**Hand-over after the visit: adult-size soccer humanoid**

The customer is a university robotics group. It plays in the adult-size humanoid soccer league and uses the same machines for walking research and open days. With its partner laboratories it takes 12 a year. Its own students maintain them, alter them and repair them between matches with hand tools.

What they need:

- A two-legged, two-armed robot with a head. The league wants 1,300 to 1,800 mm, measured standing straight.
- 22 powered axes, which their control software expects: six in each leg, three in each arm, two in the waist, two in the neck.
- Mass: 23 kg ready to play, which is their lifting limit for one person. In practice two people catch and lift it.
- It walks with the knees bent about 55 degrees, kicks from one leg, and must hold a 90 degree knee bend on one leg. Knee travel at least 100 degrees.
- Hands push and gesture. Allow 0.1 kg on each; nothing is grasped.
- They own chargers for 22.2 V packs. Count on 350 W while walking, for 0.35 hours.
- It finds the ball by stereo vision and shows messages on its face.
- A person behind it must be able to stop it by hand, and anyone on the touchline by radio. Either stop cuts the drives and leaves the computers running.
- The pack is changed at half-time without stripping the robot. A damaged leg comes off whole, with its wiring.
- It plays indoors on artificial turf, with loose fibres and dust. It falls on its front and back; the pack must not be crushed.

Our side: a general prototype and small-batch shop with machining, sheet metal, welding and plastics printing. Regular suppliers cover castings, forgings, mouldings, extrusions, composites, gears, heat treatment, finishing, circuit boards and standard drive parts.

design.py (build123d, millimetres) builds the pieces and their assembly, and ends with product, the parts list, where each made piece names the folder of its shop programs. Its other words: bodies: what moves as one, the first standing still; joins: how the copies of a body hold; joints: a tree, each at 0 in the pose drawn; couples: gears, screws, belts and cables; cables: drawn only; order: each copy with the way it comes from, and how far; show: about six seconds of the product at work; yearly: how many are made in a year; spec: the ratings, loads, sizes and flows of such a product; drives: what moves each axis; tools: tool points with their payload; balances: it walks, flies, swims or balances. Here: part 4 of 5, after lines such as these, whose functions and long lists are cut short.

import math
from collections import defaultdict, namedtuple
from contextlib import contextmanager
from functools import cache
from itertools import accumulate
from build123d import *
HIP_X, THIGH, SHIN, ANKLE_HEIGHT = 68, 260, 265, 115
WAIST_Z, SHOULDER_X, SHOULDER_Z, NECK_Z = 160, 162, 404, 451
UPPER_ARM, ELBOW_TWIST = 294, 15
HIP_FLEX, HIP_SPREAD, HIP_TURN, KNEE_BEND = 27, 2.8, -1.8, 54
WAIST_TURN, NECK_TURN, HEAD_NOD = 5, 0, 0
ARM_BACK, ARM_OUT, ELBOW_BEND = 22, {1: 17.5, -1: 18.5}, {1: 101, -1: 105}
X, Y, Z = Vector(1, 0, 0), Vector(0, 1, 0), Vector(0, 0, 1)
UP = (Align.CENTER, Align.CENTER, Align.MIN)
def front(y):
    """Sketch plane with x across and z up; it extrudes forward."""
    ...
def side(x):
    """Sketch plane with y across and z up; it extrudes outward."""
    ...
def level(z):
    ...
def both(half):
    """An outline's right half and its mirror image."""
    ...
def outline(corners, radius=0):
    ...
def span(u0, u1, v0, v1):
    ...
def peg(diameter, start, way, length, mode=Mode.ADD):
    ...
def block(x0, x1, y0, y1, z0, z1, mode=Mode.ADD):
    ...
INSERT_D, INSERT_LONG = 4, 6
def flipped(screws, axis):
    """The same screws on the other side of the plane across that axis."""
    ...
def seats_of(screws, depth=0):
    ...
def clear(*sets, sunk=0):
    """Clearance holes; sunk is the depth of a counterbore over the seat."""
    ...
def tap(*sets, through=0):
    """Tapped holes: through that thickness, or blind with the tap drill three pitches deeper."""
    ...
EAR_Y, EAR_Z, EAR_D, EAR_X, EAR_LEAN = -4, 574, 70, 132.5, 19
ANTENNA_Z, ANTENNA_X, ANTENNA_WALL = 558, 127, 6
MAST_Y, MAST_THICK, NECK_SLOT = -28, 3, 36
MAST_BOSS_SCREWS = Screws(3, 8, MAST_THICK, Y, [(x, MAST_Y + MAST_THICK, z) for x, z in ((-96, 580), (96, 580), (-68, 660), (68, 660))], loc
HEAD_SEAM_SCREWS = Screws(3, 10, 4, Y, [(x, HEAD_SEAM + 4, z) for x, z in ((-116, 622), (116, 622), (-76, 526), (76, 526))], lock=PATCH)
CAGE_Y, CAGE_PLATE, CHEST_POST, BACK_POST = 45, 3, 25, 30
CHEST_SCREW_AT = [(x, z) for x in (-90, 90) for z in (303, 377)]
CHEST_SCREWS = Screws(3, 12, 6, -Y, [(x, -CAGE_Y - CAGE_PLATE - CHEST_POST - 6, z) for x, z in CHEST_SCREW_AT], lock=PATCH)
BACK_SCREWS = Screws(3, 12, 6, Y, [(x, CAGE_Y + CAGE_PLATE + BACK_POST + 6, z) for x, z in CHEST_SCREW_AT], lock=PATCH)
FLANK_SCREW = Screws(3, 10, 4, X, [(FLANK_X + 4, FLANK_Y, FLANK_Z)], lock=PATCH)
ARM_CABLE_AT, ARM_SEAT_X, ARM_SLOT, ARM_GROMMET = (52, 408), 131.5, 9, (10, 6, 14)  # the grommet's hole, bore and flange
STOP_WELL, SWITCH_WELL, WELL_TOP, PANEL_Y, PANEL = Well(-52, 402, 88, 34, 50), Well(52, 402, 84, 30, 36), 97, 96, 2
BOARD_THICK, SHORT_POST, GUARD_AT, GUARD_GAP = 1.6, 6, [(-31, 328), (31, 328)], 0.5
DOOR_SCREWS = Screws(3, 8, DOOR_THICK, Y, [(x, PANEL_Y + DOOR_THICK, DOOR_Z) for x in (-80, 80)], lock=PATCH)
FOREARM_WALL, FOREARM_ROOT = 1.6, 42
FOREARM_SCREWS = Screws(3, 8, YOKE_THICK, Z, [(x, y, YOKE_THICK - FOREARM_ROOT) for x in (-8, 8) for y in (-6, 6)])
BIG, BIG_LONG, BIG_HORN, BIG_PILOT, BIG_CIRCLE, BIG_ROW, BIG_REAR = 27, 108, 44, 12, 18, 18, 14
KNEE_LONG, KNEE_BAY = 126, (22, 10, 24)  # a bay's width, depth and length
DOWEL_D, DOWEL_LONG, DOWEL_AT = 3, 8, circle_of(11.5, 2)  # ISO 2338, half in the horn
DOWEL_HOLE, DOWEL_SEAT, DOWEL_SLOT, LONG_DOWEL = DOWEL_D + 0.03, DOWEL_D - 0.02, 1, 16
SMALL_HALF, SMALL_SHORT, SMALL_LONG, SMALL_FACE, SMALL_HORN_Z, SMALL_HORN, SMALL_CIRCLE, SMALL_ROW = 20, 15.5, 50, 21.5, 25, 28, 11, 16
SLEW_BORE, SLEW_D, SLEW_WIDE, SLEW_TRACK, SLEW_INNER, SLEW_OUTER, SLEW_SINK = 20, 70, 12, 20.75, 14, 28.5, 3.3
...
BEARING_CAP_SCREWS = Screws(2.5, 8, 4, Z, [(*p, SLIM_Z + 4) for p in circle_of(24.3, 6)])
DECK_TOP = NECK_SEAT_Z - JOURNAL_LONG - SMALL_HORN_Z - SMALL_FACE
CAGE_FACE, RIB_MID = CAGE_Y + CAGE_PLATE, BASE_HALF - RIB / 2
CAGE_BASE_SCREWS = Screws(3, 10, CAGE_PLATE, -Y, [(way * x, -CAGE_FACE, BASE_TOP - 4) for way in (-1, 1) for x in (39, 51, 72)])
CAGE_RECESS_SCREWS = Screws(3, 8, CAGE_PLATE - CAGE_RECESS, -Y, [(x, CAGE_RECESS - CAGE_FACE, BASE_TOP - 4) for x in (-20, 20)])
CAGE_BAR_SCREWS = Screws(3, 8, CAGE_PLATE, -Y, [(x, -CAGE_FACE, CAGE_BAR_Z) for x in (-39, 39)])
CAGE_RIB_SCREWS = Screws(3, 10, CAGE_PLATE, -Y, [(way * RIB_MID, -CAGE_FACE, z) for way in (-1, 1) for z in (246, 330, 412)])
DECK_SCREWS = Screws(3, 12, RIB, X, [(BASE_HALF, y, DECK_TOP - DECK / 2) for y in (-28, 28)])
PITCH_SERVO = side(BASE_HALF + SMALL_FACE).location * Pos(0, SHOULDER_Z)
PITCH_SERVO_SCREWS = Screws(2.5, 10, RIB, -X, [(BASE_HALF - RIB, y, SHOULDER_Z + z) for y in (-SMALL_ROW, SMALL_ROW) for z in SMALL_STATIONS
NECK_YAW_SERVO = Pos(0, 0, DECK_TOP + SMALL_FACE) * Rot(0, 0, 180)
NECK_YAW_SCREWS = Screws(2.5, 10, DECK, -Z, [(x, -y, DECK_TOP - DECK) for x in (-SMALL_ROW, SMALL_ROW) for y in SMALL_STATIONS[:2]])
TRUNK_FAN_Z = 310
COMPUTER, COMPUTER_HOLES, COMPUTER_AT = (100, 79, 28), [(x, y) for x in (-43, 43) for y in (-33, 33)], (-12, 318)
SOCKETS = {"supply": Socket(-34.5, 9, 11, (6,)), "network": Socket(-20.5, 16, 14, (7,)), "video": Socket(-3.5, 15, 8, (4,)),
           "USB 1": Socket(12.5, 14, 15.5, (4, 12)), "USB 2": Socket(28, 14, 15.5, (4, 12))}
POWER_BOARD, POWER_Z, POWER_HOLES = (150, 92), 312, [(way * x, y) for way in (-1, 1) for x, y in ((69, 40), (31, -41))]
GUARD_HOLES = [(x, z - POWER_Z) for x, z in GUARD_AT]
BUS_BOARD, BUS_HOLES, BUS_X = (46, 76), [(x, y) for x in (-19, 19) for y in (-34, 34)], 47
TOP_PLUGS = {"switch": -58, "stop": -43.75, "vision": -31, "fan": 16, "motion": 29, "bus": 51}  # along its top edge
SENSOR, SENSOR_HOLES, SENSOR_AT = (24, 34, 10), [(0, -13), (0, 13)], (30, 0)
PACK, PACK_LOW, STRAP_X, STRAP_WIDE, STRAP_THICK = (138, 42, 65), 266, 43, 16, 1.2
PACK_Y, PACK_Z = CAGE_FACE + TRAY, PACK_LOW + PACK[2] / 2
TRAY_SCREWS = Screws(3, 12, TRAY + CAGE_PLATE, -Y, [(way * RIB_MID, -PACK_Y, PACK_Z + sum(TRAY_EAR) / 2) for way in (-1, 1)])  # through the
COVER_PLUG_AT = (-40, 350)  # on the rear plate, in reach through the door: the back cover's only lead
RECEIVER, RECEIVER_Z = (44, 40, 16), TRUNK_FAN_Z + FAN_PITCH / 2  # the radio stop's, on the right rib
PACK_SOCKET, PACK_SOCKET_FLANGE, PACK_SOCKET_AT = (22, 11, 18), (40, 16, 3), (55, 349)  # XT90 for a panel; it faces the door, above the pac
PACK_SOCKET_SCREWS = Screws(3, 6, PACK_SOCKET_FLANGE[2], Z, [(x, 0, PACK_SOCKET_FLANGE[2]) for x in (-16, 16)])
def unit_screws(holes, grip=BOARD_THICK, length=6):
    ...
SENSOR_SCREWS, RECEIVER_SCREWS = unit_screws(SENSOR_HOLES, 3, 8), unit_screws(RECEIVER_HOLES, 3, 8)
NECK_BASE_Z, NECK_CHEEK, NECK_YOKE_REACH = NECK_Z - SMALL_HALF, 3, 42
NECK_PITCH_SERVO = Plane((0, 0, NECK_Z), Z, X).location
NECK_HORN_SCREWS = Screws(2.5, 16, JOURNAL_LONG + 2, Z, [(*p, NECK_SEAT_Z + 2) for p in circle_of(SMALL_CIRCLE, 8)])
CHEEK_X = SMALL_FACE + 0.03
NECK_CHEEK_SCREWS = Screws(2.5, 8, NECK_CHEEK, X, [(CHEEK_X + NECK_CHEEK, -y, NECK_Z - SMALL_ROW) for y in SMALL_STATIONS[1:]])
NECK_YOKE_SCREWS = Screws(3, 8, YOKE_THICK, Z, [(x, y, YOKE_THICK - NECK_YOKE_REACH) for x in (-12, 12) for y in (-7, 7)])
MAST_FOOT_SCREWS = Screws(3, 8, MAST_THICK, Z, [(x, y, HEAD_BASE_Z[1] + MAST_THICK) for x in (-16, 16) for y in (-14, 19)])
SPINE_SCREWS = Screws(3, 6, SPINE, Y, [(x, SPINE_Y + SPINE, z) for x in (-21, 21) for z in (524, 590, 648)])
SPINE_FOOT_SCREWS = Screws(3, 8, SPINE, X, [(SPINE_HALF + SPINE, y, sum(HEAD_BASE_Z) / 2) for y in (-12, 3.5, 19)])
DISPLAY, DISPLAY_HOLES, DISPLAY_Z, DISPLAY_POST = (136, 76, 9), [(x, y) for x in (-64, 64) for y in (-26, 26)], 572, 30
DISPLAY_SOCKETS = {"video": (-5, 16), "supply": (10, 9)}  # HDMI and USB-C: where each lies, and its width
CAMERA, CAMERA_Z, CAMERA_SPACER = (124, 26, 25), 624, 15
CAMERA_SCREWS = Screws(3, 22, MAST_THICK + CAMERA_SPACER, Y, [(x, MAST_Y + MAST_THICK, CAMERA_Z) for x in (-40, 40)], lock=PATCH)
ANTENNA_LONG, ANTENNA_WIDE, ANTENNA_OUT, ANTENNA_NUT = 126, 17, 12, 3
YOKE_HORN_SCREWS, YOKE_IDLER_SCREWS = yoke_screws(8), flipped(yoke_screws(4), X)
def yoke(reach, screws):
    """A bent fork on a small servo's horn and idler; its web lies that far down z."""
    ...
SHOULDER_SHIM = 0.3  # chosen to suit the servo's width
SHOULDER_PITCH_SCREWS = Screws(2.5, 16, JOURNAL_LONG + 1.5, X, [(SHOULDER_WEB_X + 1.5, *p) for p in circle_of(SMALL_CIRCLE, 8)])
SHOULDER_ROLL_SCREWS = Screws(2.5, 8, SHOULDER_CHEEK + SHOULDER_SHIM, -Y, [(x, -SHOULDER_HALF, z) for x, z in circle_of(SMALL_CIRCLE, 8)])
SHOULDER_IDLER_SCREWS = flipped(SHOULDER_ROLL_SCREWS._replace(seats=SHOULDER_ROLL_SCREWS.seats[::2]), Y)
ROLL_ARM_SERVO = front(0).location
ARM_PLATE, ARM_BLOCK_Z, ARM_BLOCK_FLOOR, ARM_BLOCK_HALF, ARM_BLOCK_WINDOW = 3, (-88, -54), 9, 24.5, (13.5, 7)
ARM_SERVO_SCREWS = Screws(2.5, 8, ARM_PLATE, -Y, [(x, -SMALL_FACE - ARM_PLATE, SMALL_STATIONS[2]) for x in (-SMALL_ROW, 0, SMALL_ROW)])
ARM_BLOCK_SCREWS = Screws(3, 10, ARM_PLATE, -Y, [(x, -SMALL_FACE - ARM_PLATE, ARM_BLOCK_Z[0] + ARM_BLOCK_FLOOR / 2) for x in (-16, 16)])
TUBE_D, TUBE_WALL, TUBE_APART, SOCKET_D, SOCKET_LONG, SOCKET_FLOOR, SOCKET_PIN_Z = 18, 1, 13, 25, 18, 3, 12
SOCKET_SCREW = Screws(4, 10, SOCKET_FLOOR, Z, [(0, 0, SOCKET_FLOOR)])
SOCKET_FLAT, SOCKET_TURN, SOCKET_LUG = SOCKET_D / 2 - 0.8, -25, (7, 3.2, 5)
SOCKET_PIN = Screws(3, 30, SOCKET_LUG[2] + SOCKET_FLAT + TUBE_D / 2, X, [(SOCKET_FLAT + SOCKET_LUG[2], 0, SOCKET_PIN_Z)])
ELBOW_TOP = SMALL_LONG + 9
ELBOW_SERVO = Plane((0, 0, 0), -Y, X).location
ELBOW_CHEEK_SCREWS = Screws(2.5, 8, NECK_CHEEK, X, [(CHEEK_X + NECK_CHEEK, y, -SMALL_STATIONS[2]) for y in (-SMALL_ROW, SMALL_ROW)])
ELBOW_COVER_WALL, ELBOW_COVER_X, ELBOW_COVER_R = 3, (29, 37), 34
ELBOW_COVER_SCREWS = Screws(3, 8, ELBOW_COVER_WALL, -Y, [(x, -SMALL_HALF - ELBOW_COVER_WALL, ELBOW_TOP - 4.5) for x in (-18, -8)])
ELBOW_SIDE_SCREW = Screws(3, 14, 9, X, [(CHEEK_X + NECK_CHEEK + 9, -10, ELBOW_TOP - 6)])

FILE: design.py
# ---------------------------------------------------------------- elbow; z counts from its axis
def make_elbow_block():
    half = CHEEK_X + NECK_CHEEK
    with BuildPart() as piece:
        with BuildSketch(level(ELBOW_TOP)):
            outline(span(-half, half, -SMALL_HALF, SMALL_HALF), 1)
        extrude(amount=SMALL_LONG - 11 - ELBOW_TOP)
        block(-CHEEK_X, CHEEK_X, -SMALL_LONG, SMALL_LONG, 0, SMALL_LONG, Mode.SUBTRACT)
        with BuildSketch(level(ELBOW_TOP)):
            outline(span(-17, 17, -6, 6), 5.3)
        extrude(amount=SMALL_LONG - ELBOW_TOP, mode=Mode.SUBTRACT)
        with Locations((0, -TUBE_APART, SMALL_LONG), (0, TUBE_APART, SMALL_LONG)):
            Cylinder(2, ELBOW_TOP - SMALL_LONG, align=UP, mode=Mode.SUBTRACT)
        clear(ELBOW_CHEEK_SCREWS, flipped(ELBOW_CHEEK_SCREWS, X))
        tap(ELBOW_COVER_SCREWS, flipped(ELBOW_COVER_SCREWS, Y), ELBOW_SIDE_SCREW, flipped(ELBOW_SIDE_SCREW, Y))
    return piece.part


def make_elbow_cover():
    inner, outer = ELBOW_COVER_X
    half = SMALL_HALF + ELBOW_COVER_WALL
    with BuildPart() as cover:
        with BuildSketch(side(inner)) as disc:
            Circle(ELBOW_COVER_R)
            outline(both([(half, ELBOW_TOP, 5), (half, 0)]))
            fillet(disc.vertices().filter_by(lambda v: 0 < v.Y < ELBOW_COVER_R), 25)
        extrude(amount=outer - inner)
        fillet(cover.faces().sort_by(Axis.X)[-1].edges(), 4)
        peg(2 * ELBOW_COVER_R - 8, (inner, 0, 0), X, outer - inner - 4, Mode.SUBTRACT)
        peg(34, (outer, 0, 0), -X, 1.5, Mode.SUBTRACT)
        with BuildSketch(front(-SMALL_HALF), front(half)):  # walls in front of the servo and behind it
            outline([(inner + 2, ELBOW_TOP - 5), (inner, ELBOW_TOP), (-half - 1, ELBOW_TOP, 2), (-half - 1, 44, 1), (-15, 44, 4), (0, 50, 20), (15, 44, 4), (inner + 2, 44)])
        extrude(amount=ELBOW_COVER_WALL)
        for screw in (ELBOW_SIDE_SCREW, flipped(ELBOW_SIDE_SCREW, Y)):
            peg(8, Vector(screw.seats[0]) - X * screw.grip, X, screw.grip)
            clear(screw, sunk=5)
        clear(ELBOW_COVER_SCREWS, flipped(ELBOW_COVER_SCREWS, Y))
    return cover.part


def make_forearm_yoke():
    return yoke(FOREARM_ROOT, FOREARM_SCREWS)


# ---------------------------------------------------------------- putting it together
PLACES, BODIES, LINKS = defaultdict(list), defaultdict(list), {}
JOINTS, COUPLES, DRIVES, JOINS, ORDER = [], [], [], [], []
SCREW_KINDS, BENCHES = {}, [ORDER]
HERE, HALF_TURN = Location(), Rot(0, 0, 180)
SIDE = {1: "left ", -1: "right ", 0: ""}

# rated and peak torque in N m, and speed in degrees a second, at the horn
LARGE, MEDIUM, SMALL = ("Large servo", 25, 40, 174), ("Medium servo", 5.1, 8, 175), ("Small servo", 2.8, 8.4, 270)
KNEE = ("Knee servo", 44, 56, 174)  # its current limit sets the peak, which spares the mitres' bearings
LIMITED = ("Large servo", 25, 30, 174)  # at hip and ankle pitch a 6 A limit spares the servo's own bearing
STAGE = 0.97  # what a pair of gears or a belt passes on


def xyz(vector):
    return [round(v, 3) for v in vector]


def across(axis, at):
    """The move that lays a piece on its own mirror image, if it is symmetric about that plane."""
    return {"x": Pos(-2 * at, 0, 0), "y": Pos(0, 2 * at, 0) * HALF_TURN, "z": Pos(0, 0, 2 * at) * Rot(0, 180, 0)}[axis]


class Link:
    """What moves as one. A right limb (way -1) takes the left one's places, mirrored in the frame of its root."""

    def __init__(self, name, root, frame=HERE, way=0):
        self.name, self.root, self.frame, self.way = SIDE[way] + name, root, frame, way
        LINKS[self.name] = self

    def view(self, frame=HERE, way=None):
        """The same body, in another frame or for one side."""
        link = object.__new__(Link)
        link.name, link.root, link.frame, link.way = self.name, self.root, self.frame * frame, self.way if way is None else way
        return link

    def place(self, local=HERE):
        if self.way >= 0:
            return self.root * self.frame * local
        plane, flip = Plane(self.frame * local), lambda v: Vector(-v.X, v.Y, v.Z)
        return self.root * Plane(flip(plane.origin), -flip(plane.x_dir), flip(plane.z_dir)).location

    def point(self, at):
        return self.place(Pos(at)).position

    def vector(self, way):
        return self.point(way) - self.point((0, 0, 0))

    def put(self, piece, local=HERE, twin=HERE):
        PLACES[piece].append(self.place(local) * (twin if self.way < 0 else HERE))
        copy = f"{piece}-{len(PLACES[piece])}"
        BODIES[self.name].append(copy)
        return copy

    def step(self, copies, *moves):
        """One step of the order; the moves lead from the copies' place outward."""
        moves = [self.vector(move) for move in moves]
        way = {"path": [xyz(move) for move in moves]} if len(moves) > 1 else {"from": xyz(moves[0].normalized()), "travel": round(moves[0].length)} if moves else {}
        BENCHES[-1].append({"put": copies, **way})

    def fit(self, piece, *moves, at=HERE, twin=HERE):
        copy = self.put(piece, at, twin)
        self.step([copy], *moves)
        return copy

    def screw(self, *sets):
        for screws in sets:
            piece = f"{screws.head} screw M{screws.d}x{screws.length}, {screws.lock}"
            SCREW_KINDS[piece] = (screws.head, screws.d, screws.length)
            self.step([self.put(piece, seat) for seat in seats_of(screws)], screws.out * (screws.length + 1))

    def inserts(self, host, *sets):
        for screws in sets:
            copies = [self.put("Insert", seat) for seat in seats_of(screws, screws.grip)]
            self.step(copies, screws.out * (INSERT_LONG + 1))
            JOINS.extend([copy, host, "press"] for copy in copies)  # knurled inserts, melted in with a hot tip

    def standoffs(self, length, points):
        self.step([self.put(f"Standoff {length}", Pos(*p)) for p in points], Z * (stud_of(length) + 1))

    @contextmanager
    def group(self, name, *moves):
        """What is fitted inside is built aside, and then put in as one."""
        name = SIDE[self.way] + name
        BENCHES.append([])
        yield
        ORDER.append({"group": name, "steps": BENCHES.pop()})
        self.step(["@" + name], *moves)

    def hinge(self, joint, body, at, axis, angle=0, limits=None, origin=(0, 0, 0)):
        """The next link, standing at that angle, with its origin that far from the joint; limits count from the straight pose."""
        link = Link(body, self.root, self.frame * Pos(at) * Location((0, 0, 0), axis, angle) * Pos(origin), self.way)
        link.joint = SIDE[self.way] + joint
        JOINTS.append({"name": link.joint, "type": "hinge", "on": self.name, "moves": link.name, "at": xyz(self.point(at)), "axis": xyz(self.vector(axis) * (self.way or 1)),
                       **({"range": [round(limit - angle, 1) for limit in limits]} if limits else {})})
        return link


def servo(kind, driven, case, horn, *moves, ratio=None):
    """Fits a servo: case and horn are views of their links in the servo's frame, and ratio is that of a stage behind it."""
    name, rated, peak, speed = kind
    gain = ratio * STAGE if ratio else 1
    copies = [case.put(f"{name} case"), horn.put(f"{name} horn")]
    case.step(copies, *moves)
    DRIVES.append({"joint": driven.joint, "by": copies, "rated": round(rated * gain, 1), "peak": round(peak * gain, 1), "speed": round(speed / (ratio or 1))})


def dowels(face, host=None, points=DOWEL_AT, piece="Dowel", deep=DOWEL_LONG / 2):
    """face is a view on the face that the pins are driven that deep into: a large servo's horn, if no host is named."""
    host = host or next(copy for copy in BODIES[face.name] if "servo horn" in copy)
    pins = [face.put(piece, Pos(*p, -deep)) for p in points]
    face.step(pins, Z * (14 if piece == "Dowel" else LONG_DOWEL + 2))
    JOINS.extend([pin, host, "press"] for pin in pins)


def seen(link, other):
    """link's body in the frame of other."""
    view = other.view()
    view.name = link.name
    return view

def ball_bearing(inner, outer, move, ball=IDLER):
    """inner is a view in the bearing's frame."""
    rings = [inner.put(f"{ball.name} inner ring"), seen(outer, inner).put(f"{ball.name} outer ring")]
    inner.step(rings, move)
    return rings


def pressed(rings, journal, seat):
    JOINS.extend([[rings[0], journal, "press"], [rings[1], seat, "press"]])


def crossed_roller(outer, inner):
    """Both are views in the bearing's frame."""
    outer.step([outer.put("Crossed roller outer ring"), inner.put("Crossed roller inner ring")], Z * 40)


def fan(link, name):
    """link is a view in the fan's frame."""
    rotor = link.hinge(name, name + " rotor", (0, 0, 0), Z)
    link.step([link.put("Fan frame"), rotor.put("Fan rotor")], Z * 15)
    link.screw(FAN_SCREWS)


def meshed(line, tooth, teeth, mate_teeth):
    """Where a mate's tooth points, if it lies along line from a gear that has a tooth at that angle."""
    return line + 180 + (180 - (tooth - line) * teeth) / mate_teeth


def couple(rotor, driven, between, **how):
    COUPLES.append({"follows": rotor.joint, "drive": driven.joint, "between": between, **how})


def idler(link, horn_frame):
    """A stub on the back of a large servo."""
    back = link.view(horn_frame * Pos(0, 0, -BIG_LONG) * Rot(180, 0, 0))
    copy = back.fit("Idler stub", Z * 15)
    back.screw(IDLER_SCREWS)
    return copy, back.view(Pos(0, 0, IDLER_LONG - IDLER.wide))


def hub(plate, shaft, x, way, z):
    """A bearing in its hub, on a shim on a plate whose outer face lies at x."""
    face = plate.view(Plane((x, 0, z), Y, X * way).location)
    face.fit("Hub shim", Z * 15)
    seat = face.view(Pos(0, 0, HUB_SHIM))
    with seat.group(f"hub {len(PLACES['Bearing hub']) + 1}", Z * 15):
        copy = seat.fit("Bearing hub")
        rings = ball_bearing(seen(shaft, face.view(Pos(0, 0, -SHIN_PLATE - MAIN.wide))), plate, -Z * 10, MAIN)
    seat.screw(HUB_SCREWS)
    return rings, copy


def saddled(face, name, held, screws=8):
    """face is a view on the face that carries the plug."""
    face.fit(name, Z * 20)
    face.fit(name + " saddle", Z * 20)
    face.screw(saddle_screws(held, screws))


def edge_dowels(link, host, points, x, way, **pins):
    """Driven through a plate into the host's edge, which lies at x and faces that way."""
    dowels(link.view(Plane((x, 0, 0), Y * way, X * way).location), host, [(y * way, z) for y, z in points], **pins)


# ---------------------------------------------------------------- legs
ANKLE_FRAME = Rot(-HIP_FLEX, 0, 0) * Rot(0, -HIP_SPREAD, 0) * Rot(0, 0, HIP_TURN) * Pos(0, 0, -THIGH) * Rot(KNEE_BEND, 0, 0) * Pos(0, 0, -SHIN)
HIP_Z = ANKLE_HEIGHT - ANKLE_FRAME.position.Z
PLUMB = Plane(ANKLE_FRAME).to_local_coords(ANKLE_FRAME.position + Z)  # the ankles stand so that the soles lie flat
ANKLE_PITCH, ANKLE_ROLL = math.degrees(math.atan2(-PLUMB.Y, PLUMB.Z)), math.degrees(math.asin(PLUMB.X))


def fit_hip(pelvis):
    """Hip pitch with its spur pair, and the roll servo in its cradle."""
    hip = pelvis.hinge("hip pitch", "hip", (HIP_X, 0, 0), X, -HIP_FLEX, (-90, 30))
    roll = hip.hinge("hip roll", "hip fork", (0, 0, 0), Y, -HIP_SPREAD, (-35, 15))
    rotor = pelvis.hinge("hip pitch rotor", "hip pinion", HIP_SERVO.position, X)
    ring = pelvis.view(side(CENTRE_WEB).location * Rot(0, 0, HIP_RING_TURN[pelvis.way]))
    crossed_roller(ring, hip.view(side(CENTRE_WEB - HIP_X).location))
    ring.screw(HIP_RING_SCREWS)
    gear = hip.fit("Hip gear", X * 15, at=side(CENTRE_WEB + SLEW_WIDE - HIP_X).location)
    dowels(hip.view(side(CRADLE_BOSS_X).location), gear, HIP_DOWELS)
    hip.fit("Hip cradle", X * 15, twin=HALF_TURN)
    hip.screw(CRADLE_HUB_SCREWS)
    motor = pelvis.view(HIP_SERVO)
    horn = seen(rotor, motor.view(Rot(0, 0, HIP_DRIVE_SLOPE - meshed(HIP_DRIVE_SLOPE, -HIP_FLEX, HIP_TEETH, HIP_TEETH))))
    rings = ball_bearing(seen(rotor, motor.view(Pos(0, 0, MOTOR_SPACER))), pelvis, -Z * 15)
    with motor.group("hip drive", -Z * 100):
        servo(LIMITED, hip, motor, horn, ratio=1)
        motor.fit("Hip motor plate", Z * 10)
        motor.screw(MOTOR_FACE_SCREWS)
        pinion = horn.fit("Hip pinion", Z * 10)
        dowels(horn)
        horn.screw(HIP_PINION_SCREWS)
        motor.step([motor.put("Motor spacer", Pos(*p)) for p in MOTOR_POSTS], Z * 20)
    pressed(rings, pinion, "Pelvis centre plate-1")
    motor.screw(MOTOR_POST_SCREWS)
    couple(rotor, hip, [pinion, gear], ratio=-1)
    servo(LARGE, roll, hip.view(ROLL_SERVO), roll.view(ROLL_SERVO), -Y * 60)
    hip.screw(CRADLE_TOP_SCREWS)
    return roll, *idler(hip, ROLL_SERVO)


def fit_hip_yaw(roll, thigh):
    rotor = thigh.hinge("hip yaw rotor", "yaw pinion", YAW_SERVO.position, Z)
    roll.fit("Yaw guard", -Z * 40, twin=HALF_TURN)
    roll.screw(GUARD_SCREWS)
    hanging = Pos(0, 0, YAW_BEARING_Z) * Rot(180, 0, 0)
    with roll.group("yaw bearing", -Z * 45):
        column = roll.fit("Yaw column")
        JOINS.append([roll.fit("Cable liner", Z * 60, at=Pos(0, 0, COLUMN_TOP)), column, "snap"])
        crossed_roller(roll.view(hanging), thigh.view(hanging))
        ring = roll.fit("Yaw ring", -Z * 25)
        roll.screw(YAW_RING_SCREWS)
    roll.screw(COLUMN_SCREWS)
    horn = seen(rotor, thigh.view(YAW_SERVO * Rot(0, 0, meshed(90, -HIP_TURN, YAW_RING_TEETH, YAW_PINION_TEETH))))
    with thigh.group("yaw drive", -Z * 25):
        thigh.fit("Thigh cap")
        servo(MEDIUM, thigh, thigh.view(YAW_SERVO), horn, -Z * 10, ratio=YAW_RING_TEETH / YAW_PINION_TEETH)
        thigh.screw(YAW_SERVO_SCREWS)
        pinion = horn.fit("Yaw pinion", Z * 20)
        horn.screw(YAW_PINION_SCREWS)
    thigh.screw(YAW_HUB_SCREWS)
    couple(rotor, thigh, [pinion, ring], ratio=YAW_RING_TEETH / YAW_PINION_TEETH)


def fit_thigh(thigh, shin):
    rotor = thigh.hinge("knee rotor", "knee drive mitre", KNEE_SERVO.position, -Z)
    horn = seen(rotor, thigh.view(KNEE_SERVO * Rot(0, 0, 180 / MITRE_TEETH - KNEE_BEND - 90)))
    trunnions = {}
    with thigh.group("thigh", -Z * 70):
        servo(KNEE, shin, thigh.view(KNEE_SERVO), horn, ratio=1)
        case, apex = thigh.view(KNEE_SERVO), horn.view(Pos(0, 0, -MITRE_HORN))
        with case.group("mitre bearing", Z * 15):
            housing = case.fit("Mitre housing")
            rings = ball_bearing(horn, thigh, -Z * 15, THIN)
            JOINS.extend([[rings[0], horn.fit("Mitre journal", -Z * 15), "glue"], [rings[1], housing, "press"]])
        case.screw(MITRE_HOUSING_SCREWS)
        mitre = apex.fit("Knee drive mitre", Z * 15)
        dowels(horn, piece="Long dowel")
        apex.screw(MITRE_HORN_SCREWS)
        for way in (1, -1):
            thigh.fit("Thigh side plate", X * 10 * way, at=Pos(0 if way > 0 else -BIG - THIGH_HALF, 0, 0), twin=across("x", BIG + THIGH_PLATE / 2))
            thigh.screw(THIGH_SIDE_SCREWS if way > 0 else flipped(THIGH_SIDE_SCREWS, X))
            flange = thigh.view(Plane((way * THIGH_HALF, 0, -THIGH), Y * way, X * way).location)
            trunnions[way] = flange.fit("Knee trunnion", Z * 10)
            flange.screw(KNEE_STUB_SCREWS)
        thigh.fit("Thigh tie", Z * 25, at=side(0).location * Pos(*TIE_AT))
        thigh.screw(TIE_SCREW, flipped(TIE_SCREW, X))
        thigh.fit("Thigh rear plate", Y * 60)
        thigh.screw(THIGH_REAR_SCREWS)
        fan(thigh.view(side(THIGH_HALF).location * Pos(0, THIGH_FAN_Z)), "thigh fan")
    thigh.screw(THIGH_CAP_SCREWS, flipped(THIGH_CAP_SCREWS, X))
    thigh.fit("Thigh front plate", -Y * 30)
    thigh.screw(THIGH_FRONT_SCREWS)
    thigh.fit("Thigh lid", -Y * 25)
    thigh.screw(LID_TOP_SCREWS, LID_SCREWS)
    return rotor, mitre, trunnions


def fit_shin(thigh, shin, ankle, foot):
    knee_rotor, drive_mitre, trunnions = fit_thigh(thigh, shin)
    rotor = shin.hinge("ankle pitch rotor", "drive pulley", ANKLE_SERVO.position, X)
    horn = seen(rotor, shin.view(ANKLE_SERVO))
    with shin.group("shin frame", -X * 130):
        shin.fit("Shin inner plate", twin=across("x", -SHIN_IN - SHIN_PLATE / 2))
        knee_rings, knee_hub = hub(shin, thigh, -SHIN_OUT, -1, 0)
        ankle_rings, ankle_hub = hub(shin, ankle, -SHIN_OUT, -1, -SHIN)
        servo(LIMITED, ankle, shin.view(ANKLE_SERVO), horn, Z * 15, ratio=ANKLE_PULLEY_TEETH / DRIVE_PULLEY_TEETH)
        shin.screw(ANKLE_SERVO_SCREWS)
        brace = shin.fit("Shin brace", -Y * 25, twin=across("y", -BIG - BRACE / 2))
        edge_dowels(shin, brace, BRACE_DOWELS, -SHIN_IN, -1)
        shin.screw(BRACE_SERVO_SCREWS, flipped(BRACE_EDGE_SCREWS, X))
        shin.fit("Shin cross bar", X * 15)
        shin.screw(flipped(BAR_SCREWS, X))
        shin.step([shin.put(f"P-clip {part}", CLIP_AT, HALF_TURN) for part in ("band", "liner")], -X * 20)
        shin.screw(CLIP_SCREW)
    pressed(knee_rings, trunnions[-1], knee_hub)

    with shin.group("shin outer side", X * 45):
        mitre = shin.fit("Knee mitre", at=side(0).location)
        pressed(ball_bearing(seen(thigh, shin.view(side(MITRE_BACK - MAIN.wide).location)), shin, Z * 10, MAIN), trunnions[1], mitre)
        dowels(shin.view(side(MITRE_BACK).location), mitre, MITRE_DOWELS)
        shin.fit("Shin outer plate", X * 10, twin=across("x", SHIN_IN + SHIN_PLATE / 2))
        shin.screw(MITRE_SCREWS)
        shin.fit("Knee guard", -X * 15, twin=across("x", SHIN_IN - KNEE_GUARD / 2))
        shin.screw(KNEE_GUARD_SCREWS)
        spacer = shin.fit("Outrigger block", X * 10, twin=across("y", SHIN_FRONT + BLOCK_THICK / 2))
        edge_dowels(shin, spacer, BLOCK_DOWELS, SHIN_OUT, -1)
        shin.step([shin.put("Outrigger post", side(SHIN_OUT).location * Pos(*p)) for p in POST_AT], X * 35)
        shin.fit("Belt jack", X * 10, twin=HALF_TURN)
        shin.screw(OUTRIGGER_IN_SCREWS, JACK_PLATE_SCREWS)
    edge_dowels(shin, brace, BRACE_DOWELS, SHIN_IN, 1)
    shin.screw(BRACE_EDGE_SCREWS, BAR_SCREWS)
    thigh.fit("Knee washer", X * 15, at=side(MITRE_BACK).location * Pos(0, -THIGH))
    thigh.screw(KNEE_END_SCREW)
    couple(knee_rotor, shin, [drive_mitre, mitre], ratio=-1)

    outward, inward = ankle.view(side(0).location), ankle.view(side(-BIG).location * Rot(180, 0, 0))
    with ankle.group("ankle", X * 9, -Z * 90):
        servo(LARGE, foot, ankle.view(ROLL_SERVO), foot.view(ROLL_SERVO))
        pressed(ankle_rings, inward.fit("Ankle trunnion", Z * 10), ankle_hub)
        inward.screw(ANKLE_STUB_SCREWS)
        shaft = outward.fit("Ankle shaft", Z * 10, twin=HALF_TURN)
        outward.screw(SHAFT_SCREWS)
        outward.fit("Shaft key", X * 30, at=Plane((SHAFT_SEAT / 2 - KEY_SUNK, 0, KEY_X), Z, X).location)
        wheel = outward.fit("Ankle pulley", Z * 30, twin=HALF_TURN)
        outward.fit("Set screw, thread lock", -X * 30, at=Plane((-(SHAFT_SEAT - SHAFT_FIT) / 2 - SET_SCREW_LONG, 0, SET_SCREW_X), Z, -X).location)
        heel = idler(ankle, ROLL_SERVO)
        ankle.fit("Ankle lid", Z * 20)
        ankle.screw(ANKLE_LID_SCREWS)
    with shin.group("belt and pulley", X * 20):
        drive_pulley = horn.fit("Drive pulley")
        belt = shin.fit("Ankle belt", -X * 20, at=side(BELT_X).location * Pos(0, -SHIN))
    dowels(horn)
    horn.screw(DRIVE_PULLEY_SCREWS)
    couple(rotor, ankle, [drive_pulley, wheel], belt=belt)
    with shin.group("outrigger", X * 20):
        shin.fit("Outrigger plate", twin=across("x", OUTRIGGER_X + SHIN_PLATE / 2))
        rings, outer_hub = hub(shin, ankle, OUTRIGGER_X + SHIN_PLATE, 1, -SHIN)
    pressed(rings, shaft, outer_hub)
    edge_dowels(shin, spacer, BLOCK_DOWELS, OUTRIGGER_X, 1)
    shin.screw(OUTRIGGER_OUT_SCREWS)
    seat = shin.view(side(OUTRIGGER_X + SHIN_PLATE).location * Pos(0, ANKLE_DRIVE_Z))
    with seat.group("pulley hub", Z * 15):
        pulley_hub = seat.fit("Pulley hub")
        rings = ball_bearing(seen(rotor, seat.view(Pos(0, 0, -PULLEY_HUB_REACH - IDLER.wide))), shin, -Z * 10)
    JOINS.extend([[rings[0], drive_pulley, "glue"], [rings[1], pulley_hub, "press"]])
    shin.screw(JACK_SCREWS, HUB_JACK_SCREW)
    seat.screw(PULLEY_HUB_SCREWS)
    with shin.group("shin cover", -Y * 25):
        shin.inserts(shin.fit("Shin cover"), SHIN_COVER_SCREWS)
    shin.screw(SHIN_COVER_SCREWS)
    return heel


def fit_foot(foot, stub_copy, journal):
    with foot.group("foot", Y * 12, -Z * 90):
        grid = foot.fit("Foot grid", at=Pos(*FOOT_CENTRE, FOOT_TOP - FOOT_THICK), twin=across("z", FOOT_THICK / 2))
        backing = foot.fit("Sole plate", -Z * 10, at=Pos(*FOOT_CENTRE, SOLE_THICK - ANKLE_HEIGHT))
        JOINS.extend([[backing, grid, "glue"], [foot.fit("Sole", -Z * 10, at=Pos(*FOOT_CENTRE, -ANKLE_HEIGHT)), backing, "glue"]])
        foot.fit("Foot pedestal", Z * 10)
        foot.screw(PEDESTAL_SCREWS)
        bracket = foot.fit("Ankle rear bracket", Z * 30)
        foot.screw(HEEL_SCREWS)
        pressed(ball_bearing(journal, foot, -Z * 8), stub_copy, bracket)
    foot.fit("Ankle front bracket", -Y * 100)
    dowels(foot.view(ROLL_SERVO))
    foot.screw(ROLL_HORN_SCREWS, TOE_SCREWS)


def fit_leg(roll, stub_copy, journal):
    thigh = roll.hinge("hip yaw", "thigh", (0, 0, 0), Z, HIP_TURN, (-45, 45))
    shin = thigh.hinge("knee", "shin", (0, 0, -THIGH), X, KNEE_BEND, (0, 120))
    ankle = shin.hinge("ankle pitch", "ankle", (0, 0, -SHIN), X, ANKLE_PITCH, (-50, 50))
    foot = ankle.hinge("ankle roll", "foot", (0, 0, 0), Y, ANKLE_ROLL, (-25, 25))
    with roll.group("leg", Y * 7, -Z * 140):
        roll.fit("Hip roll base", twin=across("z", FORK_LOW - ROLL_BASE / 2))
        plate = roll.fit("Hip rear plate", Z * 10)
        roll.screw(FORK_REAR_SCREWS)
        pressed(ball_bearing(journal, roll, -Z * 8), stub_copy, plate)
        fit_hip_yaw(roll, thigh)
        fit_foot(foot, *fit_shin(thigh, shin, ankle, foot))
    roll.fit("Hip front plate", -Y * 40)
    dowels(roll.view(ROLL_SERVO))
    roll.screw(ROLL_HORN_SCREWS, FORK_FRONT_SCREWS)


def fit_pelvis():
    pelvis = Link("pelvis", Pos(0, 0, HIP_Z))
    pelvis.fit("Pelvis centre plate")
    pelvis.fit("Cover bar", -Z * 15)
    pelvis.screw(COVER_BAR_SCREWS)
    for way in (1, -1):
        half = pelvis.view(way=way)
        fit_leg(*fit_hip(half))
        saddled(half.view(LEG_PLUG_AT), "Leg plug", LEG_PLUG)
        clamp = LINKS[SIDE[way] + "hip"].view(LEAD_CLAMP_AT)
        clamp.fit("Lead clamp", Z * 20)
        clamp.screw(saddle_screws(LEAD_PAIR))
        half.fit(SIDE[way].title() + "rear pelvis cover", Y * 90)
        half.screw(REAR_COVER_SCREWS)
        half.fit("Grommet", -Y * 20, at=Pos(*HARNESS_HOLE, SEAM_TOP))
        half.fit(SIDE[way].title() + "front pelvis cover", -Y * 170)
        half.screw(FRONT_COVER_SCREW, COVER_LIP_SCREW)
    return pelvis


# ---------------------------------------------------------------- waist and trunk
def fit_waist(pelvis):
    waist = pelvis.hinge("waist pitch", "waist", (0, 0, WAIST_Z), X, 0, (-15, 45), -Z * WAIST_Z)
    pelvis.fit("Waist beam", Z * 15)
    pelvis.screw(BEAM_SCREWS)
    with pelvis.group("waist drive", Z * 25):
        servo(LARGE, waist, pelvis.view(WAIST_SERVO), waist.view(WAIST_SERVO))
        stub_copy, journal = idler(pelvis, WAIST_SERVO)
    for piece, at, screws in (("Waist front rail", HERE, RAIL_SERVO_SCREWS), ("Waist rear rail", HALF_TURN, REAR_RAIL_SCREWS)):
        rail = pelvis.view(at)
        rail.fit(piece, -Y * 70)
        rail.screw(screws, RAIL_BEAM_SCREWS)
    waist.fit("Waist horn plate", -X * 90)
    dowels(waist.view(WAIST_SERVO))
    waist.screw(WAIST_HORN_SCREWS)
    with waist.group("waist idler", X * 90):
        plate = waist.fit("Waist idler plate")
        pressed(ball_bearing(journal, waist, -Z * 8), stub_copy, plate)
    return waist


def fit_handles(pelvis):
    for way in (1, -1):
        half = pelvis.view(way=way)
        with half.group("handle", X * 90):
            half.fit("Handle bracket", twin=HALF_TURN)
            seat = half.view(HANDLE_SEAT)
            seat.fit("Handle", Z * 15)
            seat.screw(HANDLE_SCREWS)
        half.screw(HANDLE_BOLTS)


def on_standoffs(face, piece, holes, length=SHORT_POST):
    """face is a view on the plate that carries the unit."""
    face.standoffs(length, holes)
    unit = face.view(Pos(0, 0, length))
    copy = unit.fit(piece, Z * 40)
    unit.screw(unit_screws(holes))
    return copy


def horn_bearing(case, horn, name):
    """Both are views in a small servo's frame."""
    case.fit("Bearing foot", Z * 15)
    case.screw(BEARING_FOOT_SCREWS)
    horn.fit("Journal washer", Z * 15, at=Pos(0, 0, SMALL_HORN_Z))
    with horn.group(name, Z * 15):
        horn.fit("Horn journal")
        case.step([case.put("Slim roller outer ring", Pos(0, 0, SLIM_Z)), horn.put("Slim roller inner ring", Pos(0, 0, SLIM_Z))], -Z * 15)
    case.fit("Bearing cap", Z * 15)
    case.screw(BEARING_CAP_SCREWS)

def fit_cage(trunk, neck, shoulders):
    with trunk.group("deck and ribs", Z * 60):
        trunk.fit("Trunk deck")
        servo(SMALL, neck, trunk.view(NECK_YAW_SERVO), neck.view(NECK_YAW_SERVO), Z * 10)
        trunk.screw(NECK_YAW_SCREWS)
        on_standoffs(trunk.view(Pos(BUS_X, 0, DECK_TOP)), "Bus board", BUS_HOLES)
        horn_bearing(trunk.view(NECK_YAW_SERVO), neck.view(NECK_YAW_SERVO), "neck journal")
        for way, shoulder in shoulders.items():
            half = trunk.view(way=way)
            with half.group("rib", X * 15):
                half.fit("Trunk rib", twin=across("x", RIB_MID))
                case, horn = half.view(PITCH_SERVO), shoulder.view(side(BASE_HALF + SMALL_FACE - SHOULDER_X).location)
                servo(SMALL, shoulder, case, horn, Z * 10)
                half.screw(PITCH_SERVO_SCREWS)
                horn_bearing(case, horn, "shoulder journal")
                if way > 0:
                    fan(trunk.view(side(BASE_HALF).location * Pos(0, TRUNK_FAN_Z)), "trunk fan")
                else:
                    face = half.view(side(BASE_HALF).location * Pos(0, RECEIVER_Z) * Rot(0, 0, 90))
                    face.fit("Stop receiver", Z * 20)
                    face.screw(RECEIVER_SCREWS)
            half.screw(DECK_SCREWS)
    rear = trunk.view(HALF_TURN)
    computer_at, outside = Pos(COMPUTER_AT[0], -CAGE_Y, COMPUTER_AT[1]), front(-CAGE_FACE).location
    with trunk.group("front panel", -Y * 50):
        trunk.fit("Cage plate")
        trunk.fit("Cage bar", Y * 15)
        trunk.screw(CAGE_BAR_SCREWS)
        on_standoffs(trunk.view(computer_at * Plane((0, 0, 0), X, Y).location), "Computer", COMPUTER_HOLES)
        trunk.view(outside).standoffs(CHEST_POST, CHEST_SCREW_AT)
    trunk.screw(CAGE_BASE_SCREWS, CAGE_RECESS_SCREWS, CAGE_RIB_SCREWS)
    face = trunk.view(outside * Pos(0, POWER_Z))
    face.standoffs(SHORT_POST, GUARD_HOLES)
    on_standoffs(face, "Power board", POWER_HOLES)
    face.view(Pos(0, 0, SHORT_POST + BOARD_THICK)).standoffs(CHEST_POST, GUARD_HOLES)
    with rear.group("rear panel", -Y * 50):
        plate = rear.fit("Rear cage plate")
        on_standoffs(rear.view(computer_at * Plane((0, 0, 0), -X, Y).location), "Computer", COMPUTER_HOLES)
        face = rear.view(outside * Pos(*PACK_SOCKET_AT))
        face.fit("Pack socket", Z * 25)
        face.screw(PACK_SOCKET_SCREWS)
        saddled(rear.view(outside * Pos(*COVER_PLUG_AT) * Rot(0, 0, 90)), "Cover plug", COVER_PLUG, 6)
        rear.view(outside).standoffs(BACK_POST, CHEST_SCREW_AT)
    rear.screw(CAGE_BASE_SCREWS, CAGE_RIB_SCREWS)
    rear.fit("Battery tray", -Y * 50, at=outside * Pos(0, PACK_Z))
    rear.screw(TRAY_SCREWS)
    return plate


def fit_trunk(waist):
    trunk = waist.hinge("waist yaw", "trunk", (0, 0, 0), Z, WAIST_TURN, (-45, 45))
    trunk.root, trunk.frame = trunk.place(), HERE
    neck = trunk.hinge("neck yaw", "neck", (0, 0, 0), Z, NECK_TURN, (-90, 90))
    shoulders = {way: trunk.view(way=way).hinge("shoulder pitch", "shoulder", (SHOULDER_X, 0, SHOULDER_Z), X, ARM_BACK, (-170, 60)) for way in (1, -1)}
    with trunk.group("trunk", Z * 30):
        trunk.fit("Trunk base")
        servo(SMALL, trunk, trunk.view(TURN_SERVO), waist.view(TURN_SERVO), -Z * 10)
        trunk.screw(TURN_SERVO_SCREWS)
        waist.fit("Waist coupler", -Z * 30)
        waist.screw(COUPLER_SCREWS)
        hanging = Pos(0, 0, BASE_STEP) * Rot(180, 0, 0)
        crossed_roller(trunk.view(hanging), waist.view(hanging))
        trunk.screw(TURN_RING_SCREWS)
        top = waist.fit("Waist yoke top", -Z * 15)
        waist.screw(TURN_HUB_SCREWS, TANG_SCREW)
        sensor = trunk.view(Pos(*SENSOR_AT, BASE_TOP))
        sensor.fit("Inertial unit", Z * 50)
        sensor.screw(SENSOR_SCREWS)
        rear_plate = fit_cage(trunk, neck, shoulders)
    for way in (1, -1):
        edge_dowels(waist, top, YOKE_DOWELS, way * YOKE_X, way, piece="Long dowel", deep=LONG_DOWEL - FORK_THICK)
    waist.screw(YOKE_EDGE_SCREWS, flipped(YOKE_EDGE_SCREWS, X))
    return trunk, neck, shoulders, rear_plate


def fit_covers_and_pack(trunk, rear_plate):
    flanks = FLANK_SCREW, flipped(FLANK_SCREW, X)
    with trunk.group("chest cover", -Y * 120):
        trunk.inserts(trunk.fit("Chest cover"), *flanks)
    trunk.screw(CHEST_SCREWS)
    with trunk.group("back cover", Y * 160):
        cover = trunk.fit("Back cover")
        trunk.inserts(cover, DOOR_SCREWS)
        for way in (1, -1):
            JOINS.append([trunk.view(way=way).fit("Arm grommet", -Y * 70, at=side(ARM_SEAT_X).location * Pos(*ARM_CABLE_AT)), cover, "snap"])
        stop, switch = (trunk.view(Plane((well.x, well.y, well.z), X, Y).location) for well in (STOP_WELL, SWITCH_WELL))
        stop.fit("Stop button", Z * 40)
        stop.fit("Stop button nut", -Z * 100)
        JOINS.append([switch.fit("Main switch", Z * 25), cover, "snap"])
    trunk.screw(BACK_SCREWS, *flanks)
    pack = trunk.fit("Battery pack", Y * 70, at=Pos(0, PACK_Y + PACK[1] / 2, PACK_Z))
    for way in (1, -1):  # the straps hang open in the rear plate before it is fitted, and are only closed here
        strap = trunk.put("Battery strap", Pos(way * STRAP_X, 0, 0))
        ORDER.append({"put": [strap], "in_place": "tied"})
        JOINS.extend([strap, other, "tie"] for other in (pack, rear_plate))
    trunk.fit("Battery door", Y * 20)
    trunk.screw(DOOR_SCREWS)


# ---------------------------------------------------------------- arms and head
def fit_arm(shoulder):
    arm = shoulder.hinge("shoulder roll", "upper arm", (0, 0, 0), Y, -ARM_OUT[shoulder.way], (-100, 0))
    elbow = arm.view(Pos(0, 0, -UPPER_ARM) * Rot(0, 0, -ELBOW_TWIST))
    LINKS[SIDE[arm.way] + "elbow"] = elbow
    forearm = elbow.hinge("elbow", "forearm", (0, 0, 0), X, -ELBOW_BEND[arm.way], (-130, 0))
    shoulder.fit("Shoulder bracket", X * 25, twin=HALF_TURN)
    shoulder.screw(SHOULDER_PITCH_SCREWS)

    def sockets(z, turn):
        seats = [elbow.view(Pos(0, y, z) * Rot(turn, 0, 0) * Rot(0, 0, SOCKET_TURN * (-1 if turn else 1) + (90 if (y > 0) == (turn == 0) else -90))) for y in (-TUBE_APART, TUBE_APART)]
        for seat in seats:
            seat.fit("Tube socket", Z * 20, twin=HALF_TURN)
            seat.screw(SOCKET_SCREW)
        return seats

    def pin(seat):
        seat.fit("Socket lug", X * 15, at=side(SOCKET_FLAT).location * Pos(0, SOCKET_PIN_Z))
        seat.screw(SOCKET_PIN)

    with arm.group("arm", X * 60):
        arm.fit("Arm block")
        upper = sockets(UPPER_ARM + ARM_BLOCK_Z[0], 180)
        for seat in upper:
            seat.fit("Arm tube", Z * 20, at=Pos(0, 0, SOCKET_FLOOR))
            pin(seat)
        with elbow.group("elbow", -Z * 20):
            elbow.fit("Elbow block", twin=HALF_TURN)
            lower = sockets(ELBOW_TOP, 0)
            servo(SMALL, forearm, elbow.view(ELBOW_SERVO), forearm.view(ELBOW_SERVO), Y * 20)
            elbow.screw(ELBOW_CHEEK_SCREWS, flipped(ELBOW_CHEEK_SCREWS, X))
        for seat in lower:
            pin(seat)
        with forearm.group("forearm", -Z * 40):
            forearm.inserts(forearm.fit("Forearm", twin=HALF_TURN), FOREARM_SCREWS)
            forearm.fit("Forearm yoke", Z * 10)
            forearm.screw(FOREARM_SCREWS)
        forearm.screw(YOKE_HORN_SCREWS, YOKE_IDLER_SCREWS)
        elbow.fit("Elbow cover", X * 70, twin=HALF_TURN)
        elbow.screw(ELBOW_COVER_SCREWS, flipped(ELBOW_COVER_SCREWS, Y), ELBOW_SIDE_SCREW, flipped(ELBOW_SIDE_SCREW, Y))
        servo(SMALL, arm, arm.view(ROLL_ARM_SERVO), shoulder.view(ROLL_ARM_SERVO), Y * 20)
        for at in (HERE, HALF_TURN):
            face = arm.view(at)
            face.fit("Arm plate", -Y * 15)
            face.screw(ARM_SERVO_SCREWS, ARM_BLOCK_SCREWS)
    shoulder.step([shoulder.put("Shoulder shim", front(y).location) for y in (-SMALL_HORN_Z, SMALL_HORN_Z + SHOULDER_SHIM)], X * 40)
    shoulder.screw(SHOULDER_ROLL_SCREWS, SHOULDER_IDLER_SCREWS)


def fit_head(neck):
    head = neck.hinge("neck pitch", "head", (0, 0, NECK_Z), X, HEAD_NOD, (-20, 60), -Z * NECK_Z)
    neck.fit("Neck base", Z * 15)
    neck.screw(NECK_HORN_SCREWS)
    servo(SMALL, head, neck.view(NECK_PITCH_SERVO), head.view(NECK_PITCH_SERVO), X * 20)
    neck.screw(NECK_CHEEK_SCREWS, flipped(NECK_CHEEK_SCREWS, X))
    fork = head.view(Pos(0, 0, NECK_Z) * Rot(180, 0, 0))
    with head.group("head", Z * 50):
        head.fit("Head base")
        fork.fit("Neck yoke", Z * 10)
        fork.screw(NECK_YOKE_SCREWS)
        head.fit("Head mast", Z * 10)
        head.screw(MAST_FOOT_SCREWS)
        head.fit("Mast brace", Y * 60)
        head.screw(SPINE_SCREWS, SPINE_FOOT_SCREWS, flipped(SPINE_FOOT_SCREWS, X))
        face = head.view(front(MAST_Y).location)
        on_standoffs(face.view(Pos(0, DISPLAY_Z)), "Face display", DISPLAY_HOLES, DISPLAY_POST)
        face.step([face.put("Camera spacer", Pos(x, z)) for x, y, z in CAMERA_SCREWS.seats], Z * 50)
        face.fit("Stereo camera", Z * 40, at=Pos(0, CAMERA_Z, CAMERA_SPACER))
        head.screw(CAMERA_SCREWS)
        with head.group("face", -Y * 110):
            shell = head.fit("Head front")
            head.inserts(shell, MAST_BOSS_SCREWS, HEAD_SEAM_SCREWS)
            JOINS.append([head.fit("Face window", Y * 120), shell, "glue"])
            for way in (1, -1):
                ear_seat = head.view(Pos(way * ANTENNA_X, EAR_Y, ANTENNA_Z) * Rot(0, 0, 90 - 90 * way))
                ear_seat.fit("Antenna", X * 20)
                ear_seat.fit("Antenna nut", -X * 40, Y * 120 * way, at=side(-ANTENNA_WALL - ANTENNA_NUT).location)
        head.screw(MAST_BOSS_SCREWS)
        head.fit("Head back", Y * 20)
        head.screw(HEAD_SEAM_SCREWS)
    fork.screw(YOKE_HORN_SCREWS, YOKE_IDLER_SCREWS)


def fit_robot():
    pelvis = fit_pelvis()
    trunk, neck, shoulders, rear_plate = fit_trunk(fit_waist(pelvis))
    fit_handles(pelvis)
    for shoulder in shoulders.values():
        fit_arm(shoulder)
    fit_head(neck)
    fit_covers_and_pack(trunk, rear_plate)


fit_robot()


# ---------------------------------------------------------------- wiring
def cable(d, leaves, arrives, *runs, finish="black rubber", sides=(0,), sleeved_from=None):
    """A cable through points on one link after another, leaving its first plug and arriving at its last in the given ways.
    Where a clamp or a bore guides it, the point has its way as a fourth entry."""
    cables = []
    for way in sides:
        stops = [(LINKS.get(SIDE[way] + name) or LINKS[name].view(way=way), at) for name, *points in runs for at in points]
        points = [link.point(at[:3]) for link, at in stops]
        ways = [(b - a).normalized() + (c - b).normalized() for a, b, c in zip(points, points[1:], points[2:])]
        ways = [stops[0][0].vector(leaves), *ways, stops[-1][0].vector(arrives)]
        ways = [link.vector(at[3]) if len(at) > 3 else on for (link, at), on in zip(stops, ways)]
        through = [[link.name, xyz(at), xyz(on.normalized())] for (link, _), at, on in zip(stops, points, ways)]
        cables.append({"d": d, "finish": finish, "through": through})
        if sleeved_from:
            cables.append({"d": P_CLIP_D, "finish": "black fabric", "through": through[sleeved_from:]})
    return cables


def port(computer, name, mouth=0):
    """The mouth of a socket: the vision computer's face up behind the front plate, the motion computer's down before the rear one."""
    socket, way = SOCKETS[name], {"vision": -1, "motion": 1}[computer]
    return socket.x - way * COMPUTER_AT[0], way * (CAGE_Y - SHORT_POST - BOARD_THICK - socket.mouths[mouth]), COMPUTER_AT[1] - way * (COMPUTER[1] / 2 - 1)


def leg_plug(lead, end):
    """Where the knee's or the ankle's lead meets the leg plug's inner (-1) or outer (1) end."""
    return tuple((LEG_PLUG_AT * Pos({"knee": -6, "ankle": 6}[lead], -end * LEG_PLUG.long / 2, LEG_PLUG.high / 2)).position)


def cover_plug(lead, end):
    """Likewise at the back cover's plug."""
    return end * COVER_PLUG.long / 2 - COVER_PLUG_AT[0], CAGE_FACE + COVER_PLUG.high / 2, COVER_PLUG_AT[1] + {"stop": -2.5, "switch": 2.5}[lead]


KNEE_SOCKET_Z, RECEIVER_X = KNEE_HORN_Z + KNEE_LONG - 2, -BASE_HALF - 9
DISPLAY_ENDS = {name: (x, MAST_Y - DISPLAY_POST + 6, DISPLAY_Z) for name, (x, _) in DISPLAY_SOCKETS.items()}

# Supply: one 22.2 V 7 Ah pack, by 8 AWG leads and an XT90 socket behind the door to the power board's M5 terminals and four 20 A fuses.
#   Logic rail, 22.2 V, 5 A fuse: switched by the main switch; both computers, the stop receiver and the trunk fan. Each computer has four
#     USB ports of 5 V 0.9 A: the vision computer's feed the camera (0.4 A) and the display (0.4 A, beside its HDMI lead), and the motion
#     computer's the bus board and the inertial unit (0.1 A each).
#   Drive rail, 22.2 V: two electronic switches in series feed the servos' branches. Each is held closed by the main
#     switch and by one of two stop loops, so that either alone cuts all drives. Each loop runs through a contact of the radio stop's
#     receiver and a break contact of the stop button, and opens too when the back cover is unplugged. The branches, rated / peak:
#       each hip (pitch and roll)                  10 / 14 A     15 A fuse   Mini-Fit, two contacts and 2 x 1.3 mm2 each way
#       each knee, hip yaw and thigh fan           11 / 14.6 A   15 A fuse   the same; the fan's lead has a 1 A fuse of its own
#       each ankle (pitch and roll)                10 / 14 A     15 A fuse   the same
#       waist pitch                                5 / 8 A       10 A fuse   the same
#       waist yaw                                  1 / 2.8 A     3 A fuse    Micro-Fit, 0.5 mm2
#       bus board: each arm (7 A fuse), neck (5 A) 7.6 / 22 A    15 A fuse   Micro-Fit, five contacts and 5 x 0.5 mm2 each way
#   A servo draws, rated / peak: large 5 / 8 A (6 A at hip and ankle pitch), knee 9.3 / 12 A, medium 1.5 / 2.5 A, small 0.95 / 2.8 A. Blade fuses carry these peaks for several seconds.
# Each servo holds its own driver and encoder and has no brake; the bus board drives them all over an RS-485 pair in the same cables.
# A servo wakes with its torque off, so releasing the stop button moves nothing until the operator starts the controller again.
# Each loop is as long as its joints' ranges need; the head's cables slide in the neck slot, and have their loops in the head.
# A leg comes off at its plug in the pelvis, and the back cover at its plug behind the door; the arms' leads slide out of its slots.
# The two leads in each yaw column are threaded while the leg is built, and get their plugs' housings afterwards.
CABLES = [
    # power board to hip pitch servo
    *cable(6, X, (0, 0.4, -0.9), ("trunk", (75, -60, 314), (104, -52, 312), (113, -20, 296), (108, 20, 278), (94, 54, 258), (72, 69, 233)),
           ("waist", (58, 115, 213), (60, 142, 178), (61, 114, 145)), ("pelvis", (52, 79, 128), (54, 70, 108), (68, 69, 93), (114, 70, 86),
           (126, 75, 63)), sides=(1, -1)),
    # hip pitch servo to hip roll servo
    *cable(5, (0, -0.4, 0.9), -Z, ("pelvis", (126, 66, 57), (128, 51, 88), (113, 22, 94), (98, 14, 73)), ("hip", (10, 35, 44), (4, 40, 25)),
           sides=(1, -1)),
    # power board to leg plug, for the knee
    *cable(6, X, X, ("trunk", (75, -60, 292), (99, -53, 289), (109, -24, 282), (103, 18, 268), (92, 46, 252), (72, 62, 226)), ("waist", (57, 107, 209),
           (52, 132, 177), (48, 107, 145)), ("pelvis", (46, 75, 130), (45, 66, 110), (41, 62, 86), (48, 62, 71), leg_plug("knee", -1)), sides=(1, -1)),
    # power board to leg plug, for the ankle
    *cable(6, X, X, ("trunk", (75, -60, 276), (95, -52, 273), (102, -24, 266), (94, 20, 262), (86, 49, 255), (64, 67, 227)), ("waist", (51, 106, 207),
           (44, 130, 175), (40, 110, 142)), ("pelvis", (46, 81, 125), (43, 72, 110), (41, 72, 88), (49, 73, 75), leg_plug("ankle", -1)), sides=(1, -1)),
    # leg plug to knee servo, through the clamp and the yaw column
    *cable(6, X, -Z, ("pelvis", leg_plug("knee", 1), (117, 55, 71), (121, 31, 80), (113, 14, 70)), ("hip", (31, -2, 40), (30, 3, 23, -Z), (30, 3, 13, -Z),
           (34, 9, -15), (31, 10, -24), (21, 8, -35)), ("hip fork", (3, -2, -51), (0, -3.3, -62, -Z), (0, -3.3, -85)), ("thigh", (0, -3.3, -112),
           (-3, -7, -132), (-4, 0, KNEE_SOCKET_Z)), sides=(1, -1)),
    # leg plug to ankle roll servo, through the clamp, the yaw column, the knee servo's front bay and the sleeve
    *cable(6, X, (0.3, 0, -0.95), ("pelvis", leg_plug("ankle", 1), (115, 67, 74), (127, 40, 83), (124, 21, 71)), ("hip", (34, 4, 41), (30, 9, 23, -Z),
           (30, 9, 13, -Z), (34, 17, -15), (31, 18, -24), (21, 16, -35)), ("hip fork", (2, 5, -50), (0, 3.3, -62, -Z), (0, 3.3, -85)),
           ("thigh", (0, 3.3, -112), (8, -8, -135), (5, -24, -168), (4, -37, -187), (-1, -43, -208), (-15, -50, -236), (-40, -44, -267)),
           ("shin", (-55, -30, 1), (-52, 3, -56), (-55, 6, -84), (-55, 6, -108), (-55, 8, -164), (-60, 24, -202), (-52, 46, -226), (-35, 55, -240)),
           ("ankle", (-13, 40, 38), (-5, 40, 26)), sides=(1, -1), sleeved_from=16),
    # ankle roll servo to ankle pitch servo
    *cable(5, Z, Z, ("ankle", (7, 40, 25), (17, 30, 53), (25, -7, 48)), ("shin", (-9, -8, -224), (-35, 0, -195)), sides=(1, -1)),
    # knee servo to hip yaw servo
    *cable(4, Z, (0, 0.8, -0.6), ("thigh", (2, 0, KNEE_SOCKET_Z), (3, 5, -145), (3, 18, -139), (2, 31, -145), (0, 39, -172), (0, 46, -181)), sides=(1, -1)),
    # thigh fan
    *cable(2, Z, -Z, ("thigh", (37, -8, -168), (34, -6, -150), (22, -3, -142), (9, -1, -150), (6, 0, KNEE_SOCKET_Z)), finish="red plastic", sides=(1, -1)),
    # waist pitch servo
    *cable(6, X, -Y, ("trunk", (75, -60, 331), (107, -51, 332), (116, -20, 322), (111, 27, 290), (91, 57, 263), (62, 65, 238)), ("waist", (46, 101, 213),
           (42, 114, 180)), ("pelvis", (43, 89, 157), (45, 25, 160))),
    # waist yaw servo
    *cable(4, -X, Y, ("trunk", (-75, -59, 331), (-97, -53, 329), (-101, -32, 312), (-92, -30, 275), (-73, -37, 262), (-51, -35, 256), (-44, -18, 253))),
    # bus board
    *cable(6, Z, -Z, ("trunk", (51, -59, 358), (58, -73, 399), (57, -65, 415), (53, -49, 420), (48, -34, 411), (47, -29, 387))),
    # left shoulder pitch servo
    *cable(5, Z, Y, ("trunk", (57, 21, 387), (58, 11, 407), (64, -16, 408), (79, -32, 397), (95, -41, 379), (101, -35, 366), (102, -18, 360))),
    # right shoulder pitch servo
    *cable(5, Z, Y, ("trunk", (37, 21, 387), (36, 31, 406), (21, 58, 409), (-15, 59, 402), (-35, 36, 402), (-50, 8, 408), (-66, -18, 402),
           (-84, -35, 394), (-96, -42, 381), (-102, -36, 367), (-102, -18, 360))),
    # shoulder pitch servo to shoulder roll servo, whose plug is angled to the rear
    *cable(4, Y, (0.3, -0.95, 0), ("trunk", (102, 18, 360), (98, 38, 367), (104, 48, 401), (124, *ARM_CABLE_AT), (136, *ARM_CABLE_AT), (164, 62, 406),
           (157, 108, 387), (146, 99, 351)), ("upper arm", (-27, 32, -44), (-21, 4, -44)), sides=(1, -1)),
    # elbow servo
    *cable(4, (0.5, 0.85, 0), -Y, ("upper arm", (20, 2, -44), (24, 24, -52), (14, 32, -90), (2, 27, -150)), ("elbow", (0, 31, 85), (0, 36, 56),
           (0, 18, 44)), sides=(1, -1)),
    # neck yaw servo
    *cable(4, Z, -X, ("trunk", (47, 32, 387), (40, 24, 423), (62, 8, 425), (71, 21, 397), (60, 46, 392), (18, 44, 391))),
    # neck pitch servo, outside the circle that the neck base sweeps
    *cable(4, -X, -Z, ("trunk", (-18, 44, 391), (-35, 46, 397), (-45, 47, 418), (-47, 51, 443), (-43, 66, 464)), ("neck", (-22, 82, 481), (-3, 56, 488),
           (0, 44, 469))),
    # pack to its socket, plus
    *cable(6, Z, -Y, ("trunk", (65, 78, 331), (52, 80, 354), (10, 82, 358), (-39, 83, 355), (-56, 70, 351), (-60, 50, 349)), finish="red rubber"),
    # pack to its socket, minus
    *cable(6, Z, -Y, ("trunk", (58, 70, 331), (44, 71, 354), (5, 73, 353), (-34, 75, 349), (-50, 50, 349))),
    # socket to power board, plus
    *cable(6, -Y, -Z, ("trunk", (-50, 30, 349), (-49, 11, 355), (-43, -6, 379), (-31, -24, 396), (-10, -49, 389), (-1, -63, 361), (0, -63, 342)),
           finish="red rubber"),
    # socket to power board, minus
    *cable(6, -Y, -Z, ("trunk", (-60, 30, 349), (-60, 9, 356), (-58, -7, 379), (-44, -28, 401), (-25, -50, 391), (-16, -63, 361), (-16, -63, 342))),
    # power board to stop receiver: its supply and both stop loops
    *cable(4, Z, Y, ("trunk", (TOP_PLUGS["stop"], -59, 354), (-56, -64, 373), (-79, -62, 368), (-93, -52, 346), (-91, -30, 339), (RECEIVER_X, -12, 338))),
    # stop receiver to cover plug
    *cable(4, Y, X, ("trunk", (RECEIVER_X, 12, 338), (-89, 40, 342), (-78, 55, 360), (-45, 56, 368), (-5, 53, 354), cover_plug("stop", -1))),
    # cover plug to stop button
    *cable(4, X, -X, ("trunk", cover_plug("stop", 1), (71, 56, 359), (65, 64, 379), (20, 68, 382), (-20, 62, 395), (-48, 57, 402))),
    # power board to cover plug, for the main switch
    *cable(4, Z, X, ("trunk", (-58, -59, 358), (-58, -57, 380), (-59, -38, 391), (-64, 0, 382), (-48, 30, 381), (-22, 54, 380), (5, 54, 361),
           cover_plug("switch", -1))),
    # cover plug to main switch
    *cable(4, X, Y, ("trunk", cover_plug("switch", 1), (72, 53, 366), (71, 51, 384), (56, 55, 398), (52, 67, 402))),
    # vision computer's supply
    *cable(3, Z, -Z, ("trunk", (-31, -59, 358), (-33, -57, 377), (-40, -46, 385), (-46, -33, 376), port("vision", "supply"))),
    # motion computer's supply
    *cable(3, Z, Z, ("trunk", (29, -59, 358), (34, -55, 373), (42, -41, 374), (48, -28, 362), (58, -2, 301), (54, 26, 256), (24, 38, 242), (-12, 36, 250),
           port("motion", "supply"))),
    # trunk fan
    *cable(2, Z, -Z, ("trunk", (16, -59, 354), (22, -56, 376), (36, -40, 373), (51, -31, 360), (66, -18, 346), (82, -10, 343), (86, -8, 330)),
           finish="red plastic"),
    # network between the computers
    *cable(4, -Z, -Z, ("trunk", port("motion", "network"), (-20, 25, 261), (-48, 24, 264), (-56, 8, 300), (-40, 2, 345), (-34, -1, 381), (-32, -15, 388),
           (-32, -29, 380), port("vision", "network"))),
    # USB to the bus board
    *cable(4, -Z, Z, ("trunk", port("motion", "USB 2", 1), (45, 15, 263), (53, -5, 268), (51, -12, 320), (47, -19, 370))),
    # USB to the inertial unit
    *cable(3, -Z, -Z, ("trunk", port("motion", "USB 1", 1), (26, 19, 266), (29, 7, 257), (30, 0, 242))),
    # HDMI to the display
    *cable(6, Z, -Y, ("trunk", port("vision", "video"), (-2, -39, 398), (38, -22, 432), (42, 1, 459)), ("head", (25, 23, 482), (2, 31, 502), (-7, 54, 552),
           (-7, 39, 591), (-5, -15, 578), DISPLAY_ENDS["video"])),
    # USB to the display, for its 5 V
    *cable(3, Z, -Y, ("trunk", port("vision", "USB 1"), (10, -36, 393), (43, -25, 425), (48, 6, 452)), ("head", (29, 26, 479), (21, 30, 500), (7, 58, 551),
           (9, 36, 584), (10, -12, 573), DISPLAY_ENDS["supply"])),
    # USB to the camera
    *cable(4, Z, -Y, ("trunk", port("vision", "USB 2"), (21, -34, 396), (44, -18, 426), (47, 17, 449)), ("head", (32, 34, 478), (14, 31, 502), (14, 66, 570),
           (8, 46, 634), (0, -8, 626), (0, -43, 624))),
    # left antenna
    *cable(2.5, Z, X, ("trunk", (8, -17, 344), (8, -23, 371), (26, -23, 402), (40, -6, 430), (40, 22, 456)), ("head", (29, 31, 496), (38, 40, 548),
           (62, 34, 598), (88, 2, 568), (115, -4, 558))),
